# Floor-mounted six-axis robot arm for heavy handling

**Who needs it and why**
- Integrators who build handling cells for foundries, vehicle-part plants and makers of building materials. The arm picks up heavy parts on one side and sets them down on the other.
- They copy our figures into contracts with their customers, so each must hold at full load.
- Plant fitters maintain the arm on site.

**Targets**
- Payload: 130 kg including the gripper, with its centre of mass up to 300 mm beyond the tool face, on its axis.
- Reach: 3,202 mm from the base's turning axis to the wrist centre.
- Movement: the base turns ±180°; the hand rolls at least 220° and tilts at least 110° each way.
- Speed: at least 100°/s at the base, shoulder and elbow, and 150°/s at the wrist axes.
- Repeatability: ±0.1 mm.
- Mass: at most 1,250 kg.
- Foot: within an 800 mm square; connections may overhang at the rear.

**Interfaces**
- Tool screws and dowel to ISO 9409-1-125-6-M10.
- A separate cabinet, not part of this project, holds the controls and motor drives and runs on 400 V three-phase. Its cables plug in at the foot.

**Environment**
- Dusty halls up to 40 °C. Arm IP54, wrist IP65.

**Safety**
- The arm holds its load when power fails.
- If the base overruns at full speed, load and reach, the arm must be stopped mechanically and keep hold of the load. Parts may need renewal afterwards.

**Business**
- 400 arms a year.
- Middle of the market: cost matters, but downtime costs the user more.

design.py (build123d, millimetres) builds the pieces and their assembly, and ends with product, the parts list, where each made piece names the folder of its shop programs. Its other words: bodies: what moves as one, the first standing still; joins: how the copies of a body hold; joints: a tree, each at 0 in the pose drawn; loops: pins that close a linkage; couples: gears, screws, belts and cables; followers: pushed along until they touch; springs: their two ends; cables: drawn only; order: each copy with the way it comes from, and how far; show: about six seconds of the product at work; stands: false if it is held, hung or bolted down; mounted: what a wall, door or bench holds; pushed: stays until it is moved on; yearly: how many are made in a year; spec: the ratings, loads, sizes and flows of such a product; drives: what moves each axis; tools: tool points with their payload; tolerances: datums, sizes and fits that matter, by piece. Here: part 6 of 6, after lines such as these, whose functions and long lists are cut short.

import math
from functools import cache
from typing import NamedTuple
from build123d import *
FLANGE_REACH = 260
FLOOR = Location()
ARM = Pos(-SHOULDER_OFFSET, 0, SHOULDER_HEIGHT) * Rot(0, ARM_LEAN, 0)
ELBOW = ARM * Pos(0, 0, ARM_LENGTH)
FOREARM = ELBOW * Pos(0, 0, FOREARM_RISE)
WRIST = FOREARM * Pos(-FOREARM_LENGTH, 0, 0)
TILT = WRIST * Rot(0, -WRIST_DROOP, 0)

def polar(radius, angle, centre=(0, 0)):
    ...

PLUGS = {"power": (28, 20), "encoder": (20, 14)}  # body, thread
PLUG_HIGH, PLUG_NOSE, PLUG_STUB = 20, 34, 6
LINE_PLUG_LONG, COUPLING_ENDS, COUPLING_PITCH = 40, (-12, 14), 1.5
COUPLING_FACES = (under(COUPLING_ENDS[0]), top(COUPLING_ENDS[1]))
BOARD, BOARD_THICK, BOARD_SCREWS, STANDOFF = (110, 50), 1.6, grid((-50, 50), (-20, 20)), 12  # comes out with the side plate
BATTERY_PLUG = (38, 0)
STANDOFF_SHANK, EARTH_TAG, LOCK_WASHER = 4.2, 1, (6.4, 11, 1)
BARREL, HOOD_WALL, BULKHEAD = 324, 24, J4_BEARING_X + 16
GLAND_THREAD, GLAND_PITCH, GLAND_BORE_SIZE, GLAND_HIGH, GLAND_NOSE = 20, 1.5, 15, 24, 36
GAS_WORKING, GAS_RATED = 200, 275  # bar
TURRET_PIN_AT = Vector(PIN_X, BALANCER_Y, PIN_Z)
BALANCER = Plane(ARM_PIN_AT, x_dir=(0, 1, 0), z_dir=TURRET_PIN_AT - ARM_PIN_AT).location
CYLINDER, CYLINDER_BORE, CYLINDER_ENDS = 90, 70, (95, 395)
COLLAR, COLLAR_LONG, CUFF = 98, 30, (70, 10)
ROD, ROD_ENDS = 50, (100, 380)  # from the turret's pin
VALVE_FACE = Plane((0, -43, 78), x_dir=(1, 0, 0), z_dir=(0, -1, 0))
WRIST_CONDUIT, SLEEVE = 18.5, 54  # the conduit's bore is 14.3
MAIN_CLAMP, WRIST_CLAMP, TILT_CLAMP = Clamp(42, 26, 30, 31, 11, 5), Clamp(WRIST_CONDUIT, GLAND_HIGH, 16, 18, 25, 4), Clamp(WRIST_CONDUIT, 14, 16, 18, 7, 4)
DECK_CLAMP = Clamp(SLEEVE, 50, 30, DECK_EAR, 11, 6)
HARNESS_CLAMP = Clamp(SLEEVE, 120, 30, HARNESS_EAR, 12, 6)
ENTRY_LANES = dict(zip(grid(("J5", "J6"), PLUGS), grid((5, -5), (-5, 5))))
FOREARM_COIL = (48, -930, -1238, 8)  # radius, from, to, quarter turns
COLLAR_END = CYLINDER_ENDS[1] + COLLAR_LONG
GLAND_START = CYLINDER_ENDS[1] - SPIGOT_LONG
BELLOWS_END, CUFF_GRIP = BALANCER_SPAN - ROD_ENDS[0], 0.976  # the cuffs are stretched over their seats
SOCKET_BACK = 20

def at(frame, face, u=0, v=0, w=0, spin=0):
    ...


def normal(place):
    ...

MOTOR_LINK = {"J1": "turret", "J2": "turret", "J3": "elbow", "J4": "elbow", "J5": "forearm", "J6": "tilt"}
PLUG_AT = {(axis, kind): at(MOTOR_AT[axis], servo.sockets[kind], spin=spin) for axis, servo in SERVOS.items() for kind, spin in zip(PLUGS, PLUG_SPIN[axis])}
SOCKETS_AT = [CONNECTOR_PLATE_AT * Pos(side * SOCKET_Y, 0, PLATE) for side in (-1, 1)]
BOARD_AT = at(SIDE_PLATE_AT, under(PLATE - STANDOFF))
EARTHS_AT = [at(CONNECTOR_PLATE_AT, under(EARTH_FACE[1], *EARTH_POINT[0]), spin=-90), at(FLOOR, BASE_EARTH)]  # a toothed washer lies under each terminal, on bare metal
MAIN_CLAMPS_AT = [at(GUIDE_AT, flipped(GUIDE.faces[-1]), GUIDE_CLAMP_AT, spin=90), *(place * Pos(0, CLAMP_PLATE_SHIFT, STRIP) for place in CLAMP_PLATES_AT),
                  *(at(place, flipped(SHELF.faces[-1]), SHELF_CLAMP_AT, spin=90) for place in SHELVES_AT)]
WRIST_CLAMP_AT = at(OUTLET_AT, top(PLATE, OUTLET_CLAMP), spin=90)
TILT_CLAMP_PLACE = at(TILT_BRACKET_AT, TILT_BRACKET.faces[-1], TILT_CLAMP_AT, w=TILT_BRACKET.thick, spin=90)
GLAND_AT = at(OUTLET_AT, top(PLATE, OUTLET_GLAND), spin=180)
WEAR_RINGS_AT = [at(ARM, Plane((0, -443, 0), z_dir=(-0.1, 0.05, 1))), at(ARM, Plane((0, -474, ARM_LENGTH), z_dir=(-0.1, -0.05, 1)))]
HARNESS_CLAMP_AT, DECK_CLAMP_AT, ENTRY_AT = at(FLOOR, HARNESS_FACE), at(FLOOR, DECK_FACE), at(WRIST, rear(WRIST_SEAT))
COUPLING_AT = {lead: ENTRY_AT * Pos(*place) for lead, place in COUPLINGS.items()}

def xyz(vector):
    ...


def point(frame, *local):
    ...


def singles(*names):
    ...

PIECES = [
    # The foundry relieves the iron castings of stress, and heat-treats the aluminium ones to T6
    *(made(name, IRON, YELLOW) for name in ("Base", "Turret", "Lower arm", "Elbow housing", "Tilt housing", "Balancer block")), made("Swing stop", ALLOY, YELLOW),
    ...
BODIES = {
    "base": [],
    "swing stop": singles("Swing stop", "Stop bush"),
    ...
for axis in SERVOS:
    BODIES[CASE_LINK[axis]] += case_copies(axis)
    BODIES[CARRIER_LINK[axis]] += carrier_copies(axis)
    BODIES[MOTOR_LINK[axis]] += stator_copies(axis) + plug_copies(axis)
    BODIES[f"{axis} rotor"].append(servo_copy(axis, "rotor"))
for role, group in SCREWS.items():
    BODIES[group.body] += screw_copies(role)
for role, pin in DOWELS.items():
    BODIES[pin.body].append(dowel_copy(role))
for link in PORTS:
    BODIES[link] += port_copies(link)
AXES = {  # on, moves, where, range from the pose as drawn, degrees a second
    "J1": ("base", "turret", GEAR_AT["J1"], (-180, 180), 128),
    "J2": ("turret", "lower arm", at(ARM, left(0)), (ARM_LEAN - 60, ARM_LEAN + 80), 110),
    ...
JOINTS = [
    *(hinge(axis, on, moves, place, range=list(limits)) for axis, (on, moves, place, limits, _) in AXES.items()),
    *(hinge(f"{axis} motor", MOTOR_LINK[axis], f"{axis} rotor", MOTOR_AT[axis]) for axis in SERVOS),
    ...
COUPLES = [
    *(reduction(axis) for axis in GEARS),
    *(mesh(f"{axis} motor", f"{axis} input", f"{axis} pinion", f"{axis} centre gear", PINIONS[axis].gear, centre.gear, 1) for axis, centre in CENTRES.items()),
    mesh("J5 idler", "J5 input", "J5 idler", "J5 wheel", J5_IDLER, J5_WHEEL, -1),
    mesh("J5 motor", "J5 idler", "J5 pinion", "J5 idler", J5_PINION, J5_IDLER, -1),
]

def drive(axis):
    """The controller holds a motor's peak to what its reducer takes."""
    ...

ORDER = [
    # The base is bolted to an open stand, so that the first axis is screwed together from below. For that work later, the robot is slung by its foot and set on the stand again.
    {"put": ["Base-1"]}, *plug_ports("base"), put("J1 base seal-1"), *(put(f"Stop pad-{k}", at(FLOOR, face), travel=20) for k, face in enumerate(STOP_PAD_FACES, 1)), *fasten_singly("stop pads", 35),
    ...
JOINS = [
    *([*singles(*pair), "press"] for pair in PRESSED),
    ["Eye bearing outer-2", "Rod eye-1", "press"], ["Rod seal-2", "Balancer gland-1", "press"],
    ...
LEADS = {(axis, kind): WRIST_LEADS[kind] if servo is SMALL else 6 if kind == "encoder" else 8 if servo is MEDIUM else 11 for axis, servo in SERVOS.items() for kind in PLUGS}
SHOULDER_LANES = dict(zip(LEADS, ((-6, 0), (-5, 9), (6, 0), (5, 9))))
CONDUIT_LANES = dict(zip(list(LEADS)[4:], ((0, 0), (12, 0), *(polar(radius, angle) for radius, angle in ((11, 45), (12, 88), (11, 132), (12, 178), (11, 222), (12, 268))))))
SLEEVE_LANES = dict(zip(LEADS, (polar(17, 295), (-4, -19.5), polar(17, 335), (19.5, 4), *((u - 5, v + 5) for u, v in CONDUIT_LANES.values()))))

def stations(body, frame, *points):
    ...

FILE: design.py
def straight(frame, start, end, body, next_body=None):
    """Two stations with a straight run between them, which twists if they are on two links."""
    start, end = (frame * Pos(*start)).position, (frame * Pos(*end)).position
    return [(body, start, (end - start).normalized()), (next_body or body, end, (end - start).normalized())]


def clamp_stations(body, place, clamp, side):
    return straight(place, *((0, side * end * clamp.long / 2, clamp.high) for end in (-1, 1)), body)


def ring_station(k):
    return [("lower arm", WEAR_RINGS_AT[k].position, normal(WEAR_RINGS_AT[k]))]


def headed(route):
    """A free station heads along the shorter of its two spans more than along the longer."""
    spans = [after[1] - before[1] for before, after in zip(route, route[1:])]
    pulls = [span.normalized() / span.length for span in spans]
    return [(body, place, heading or (before + after).normalized()) for (body, place, heading), before, after in zip(route, pulls[:1] + pulls, pulls + pulls[-1:])]


def lane(route, offset):
    """The route shifted sideways, so that leads lie side by side."""
    across, shifted = Vector(0, 1, 0), []
    for body, place, heading in headed(route):
        across = (across - heading * across.dot(heading)).normalized()
        shifted.append((body, place + heading.cross(across) * offset[0] + across * offset[1], heading))
    return shifted


def cable(diameter, route, finish="black rubber"):
    return {"d": diameter, "finish": finish, "through": [[body, xyz(place), xyz(heading)] for body, place, heading in headed(route)]}


SLEEVE_RUN = (clamp_stations("base", HARNESS_CLAMP_AT, HARNESS_CLAMP, 1) + stations("base", FLOOR, (42, 0, 88)) + straight(FLOOR, (0, 0, 175), (0, 0, 350), "base", "turret")
              + stations("turret", FLOOR, (-8, -22, 420)) + clamp_stations("turret", DECK_CLAMP_AT, DECK_CLAMP, -1))
SHOULDER_RUN = stations("turret", FLOOR, (-70, -180, 427), (-122, -130, 425), (-60, -50, 431), (-58, 25, 436))
MAIN_RUN = (stations("turret", FLOOR, (-10, -180, 430), (26, -244, 420), (18, -318, 426)) + clamp_stations("turret", MAIN_CLAMPS_AT[0], MAIN_CLAMP, -1)
            + stations("turret", FLOOR, (-111, -392, 424), (-190, -422, 415), (-286, -445, 480)) + ring_station(0)
            + clamp_stations("lower arm", MAIN_CLAMPS_AT[1], MAIN_CLAMP, -1) + stations("lower arm", ARM, (-4, -436, 565)) + clamp_stations("lower arm", MAIN_CLAMPS_AT[2], MAIN_CLAMP, 1) + ring_station(1)
            + stations("elbow", ELBOW, (-28, -468, 158), (-86, -392, 240)) + clamp_stations("elbow", MAIN_CLAMPS_AT[3], MAIN_CLAMP, 1) + stations("elbow", ELBOW, (-120, -140, 273)))
OUTLET_RUN = straight(GLAND_AT, (0, 0, -40), (0, 0, GLAND_HIGH - 20), "forearm") + straight(GLAND_AT, (20, 0, GLAND_HIGH), (GLAND_NOSE, 0, GLAND_HIGH), "forearm")
WRIST_RUN = (stations("forearm", GLAND_AT, (0, 0, GLAND_HIGH)) + clamp_stations("forearm", WRIST_CLAMP_AT, WRIST_CLAMP, 1) + stations("forearm", WRIST, (140, -176, 0), (50, -210, 0))
             + stations("tilt", TILT, (-28, -210, 0)) + clamp_stations("tilt", TILT_CLAMP_PLACE, TILT_CLAMP, 1))
BRANCHES = {  # from the harness to each plug
    ("J1", "power"): stations("turret", FLOOR, (-62, 160, 490), (-66, 270, 610)),
    ("J1", "encoder"): stations("turret", FLOOR, (-80, 160, 490), (-84, 280, 660)),
    ("J2", "power"): stations("turret", FLOOR, (-64, 100, 462), (-110, 180, 490)),
    ("J2", "encoder"): stations("turret", FLOOR, (-66, 115, 446), (-125, 215, 468)),
    ("J3", "power"): stations("elbow", ELBOW, (-112, -75, 228), (-104, -36, 120), (-112, 10, 24)),
    ("J3", "encoder"): stations("elbow", ELBOW, (-124, -80, 222), (-116, -30, 126), (-112, 30, 50), (-112, 130, 44)),
    ("J4", "power"): stations("elbow", ELBOW, (-92, -80, 232), (-50, -5, 140), (10, 120, 118)),
    ("J4", "encoder"): stations("elbow", ELBOW, (-84, -90, 240), (-30, -15, 146), (60, 120, 120)),
    ("J5", "power"): stations("forearm", WRIST, (313, 16, -66)),
    ("J5", "encoder"): stations("forearm", WRIST, (321, -36, 63), (294, -54, 56)),
    ("J6", "power"): stations("tilt", TILT, (-108, -150, -3), (-84, -108, -3)),
    ("J6", "encoder"): stations("tilt", TILT, (-110, -150, 4), (-86, -104, 7), (26, -78, 44)),
}

def socket_end_of(kind, slot, way=1):
    return straight(SOCKETS_AT[list(PLUGS).index(kind)], *((0, slot, -SOCKET_BACK), (0, slot, -SOCKET_BACK - 10))[::way], "base")


def plug_end_of(axis, kind):
    return straight(PLUG_AT[axis, kind], (PLUG_NOSE + 8, 0, PLUG_HIGH), (PLUG_NOSE, 0, PLUG_HIGH), MOTOR_LINK[axis])


def line_plug_end_of(axis, kind, end, way):
    return straight(at(COUPLING_AT[axis, kind], COUPLING_FACES[end]), *((0, 0, LINE_PLUG_LONG), (0, 0, LINE_PLUG_LONG + 10))[::way], "forearm")


def service_loop(kind, slot):
    """Crosses the connector box and comes back, so that the plate can be drawn 200 off."""
    side, level = {"power": (1, 82 + 0.8 * slot), "encoder": (-1, 138 + 0.45 * slot)}[kind]
    return stations("base", FLOOR, (360, -side * 135, level), (362, -side * 30, level), (348, side * 66, level), (292, side * 78, level), (242, side * 30, level / 2 + 30))


def forearm_run(y, z):
    """The wrist's leads twist over the straight length from the elbow to the coil. They end in a coil of 300 spare, so that the plugs come out through the hatch, or the wrist stands off."""
    radius, start, end, quarters = FOREARM_COIL
    coil = [(start + (end - start) * k / quarters, *polar(radius, 90 * k, (y, z))) for k in range(quarters + 1)]
    return (stations("elbow", ELBOW, (y - 104, -85, z + 260), (y - 98, -34, z + 240)) + straight(FOREARM, (BULKHEAD + 20, y, z), (start + 70, y, z), "elbow", "forearm")
            + stations("forearm", FOREARM, *coil))


def lead(axis, kind):
    """From the base's socket to a motor, or to its coupling at the wrist."""
    slot, held = 14 * (int(axis[1]) - 3.5), len(SLEEVE_RUN)
    onward, lanes = (MAIN_RUN, CONDUIT_LANES) if (axis, kind) in CONDUIT_LANES else (SHOULDER_RUN, SHOULDER_LANES)
    route = socket_end_of(kind, slot) + service_loop(kind, slot) + lane(SLEEVE_RUN, SLEEVE_LANES[axis, kind]) + lane(SLEEVE_RUN + onward, lanes[axis, kind])[held:]
    end = forearm_run(*ENTRY_LANES[axis, kind]) + line_plug_end_of(axis, kind, 1, -1) if (axis, kind) in ENTRY_LANES else BRANCHES[axis, kind] + plug_end_of(axis, kind)
    return cable(LEADS[axis, kind], route + end)


def wrist_lead(axis, kind):
    route, side = line_plug_end_of(axis, kind, 0, 1), 2 * list(PLUGS).index(kind) - 1
    if axis == "J6":
        route += [(body, place + normal(TILT if body == "tilt" else WRIST) * 3.2 * side, heading) for body, place, heading in OUTLET_RUN + headed(WRIST_RUN)[1:]]
    return cable(LEADS[axis, kind], route + BRANCHES[axis, kind] + plug_end_of(axis, kind))


def earth_wire(place, slot, *way):
    barrel = LOCK_WASHER[2] + 3.3
    return cable(4, straight(place, (21, 0, barrel), (29, 0, barrel), "base") + stations("base", FLOOR, *way) + socket_end_of("power", slot, -1), "green rubber")


CABLES = [
    *(lead(axis, kind) for axis, kind in LEADS), *(wrist_lead(axis, kind) for axis, kind in ENTRY_LANES),
    cable(SLEEVE, SLEEVE_RUN), cable(MAIN_CLAMP.conduit, MAIN_RUN), cable(WRIST_CLAMP.conduit, WRIST_RUN),
    # the battery's lead has a loop, so that the side plate comes right out
    cable(3, stations("base", BOARD_AT, (*BATTERY_PLUG, BOARD_THICK + 7), (*BATTERY_PLUG, BOARD_THICK + 17))
          + stations("base", FLOOR, (-20, 235, 90), (-100, 185, 90), (-60, 125, 110), (90, 110, 140), (290, 100, 150), (370, 135, 152)) + socket_end_of("encoder", 47, -1), "red rubber"),
    earth_wire(EARTHS_AT[0], 47, (398, -125, 152)),
    earth_wire(EARTHS_AT[1], -47, (110, -95, 140), (200, -70, 110), (290, -100, 60), (365, -160, 50)),
]
TOOL_POINT, PAYLOAD = point(TILT, -FLANGE_REACH, 0, 0), 130

product = {
    "name": "Six-axis robot arm, 130 kg, 3202 mm reach",
    "yearly": 400,
    "pieces": {name: entry for entries in PIECES for name, entry in entries.items()},
    "bodies": BODIES,
    "joins": JOINS,
    "joints": JOINTS,
    "loops": [{"between": ["balancer rod", "turret"], "at": xyz(TURRET_PIN_AT), "axis": [0, 1, 0]}],
    "couples": COUPLES,
    "followers": [{"joint": "swing stop", "between": singles("Swing stop", "Stop dog"), "pushed": True}],
    "springs": [{"copy": "Bellows-1", "from": ["balancer", point(BALANCER, 0, 0, COLLAR_END)], "to": ["balancer rod", point(BALANCER, 0, 0, BELLOWS_END + CUFF[1])]}],
    "drives": [drive(axis) for axis in AXES],
    "tools": [{"on": "Tool flange-1", "at": TOOL_POINT, "payload_kg": PAYLOAD}],  # the load's centre may lie 300 beyond this face
    "cables": CABLES,
    "order": ORDER,
    "tolerances": {"together": [["Stop dog", "Stop tie"]]},  # screwed together on the bench, reamed through both, and kept as a pair
    "show": [
        {"move": {"J1": -50, "J2": 70, "J3": -15, "J5": 7}, "seconds": 1.4},
        {"move": {"J2": 82, "J3": -22, "J5": 2, "J6": 60}, "seconds": 0.6},
        {"move": {"J1": 10, "J2": 40, "J3": -5, "J4": 90, "J5": -40, "J6": 180}, "seconds": 1.2},
        {"move": {"J1": 60, "J2": 78, "J3": -20, "J4": 0, "J5": 4, "J6": -45}, "seconds": 1.4},
        {"move": {axis: 0 for axis in AXES}, "seconds": 1.4},
    ],
    "stands": False,
    "mounted": ["Base-1"],  # by eight M20 anchors and dowels, which belong to the site
    "spec": {"grams": 1120000, "volts": 400, "mates": [["Tool flange-1", "PCD 125"]],
             "flows": [{"of": "nitrogen", "bar": GAS_WORKING, "in": point(at(BALANCER, VALVE_FACE), 0, 0, -14), "out": point(BALANCER, 0, (ROD + CYLINDER_BORE) / 4, GLAND_START - 3)}],
             "loads": [{"in": "Balancer cylinder-1", "bar": GAS_RATED}, {"on": "Tool flange-1", "newtons": round(9.81 * PAYLOAD), "way": [0, 0, -1], "at": TOOL_POINT}]},
}
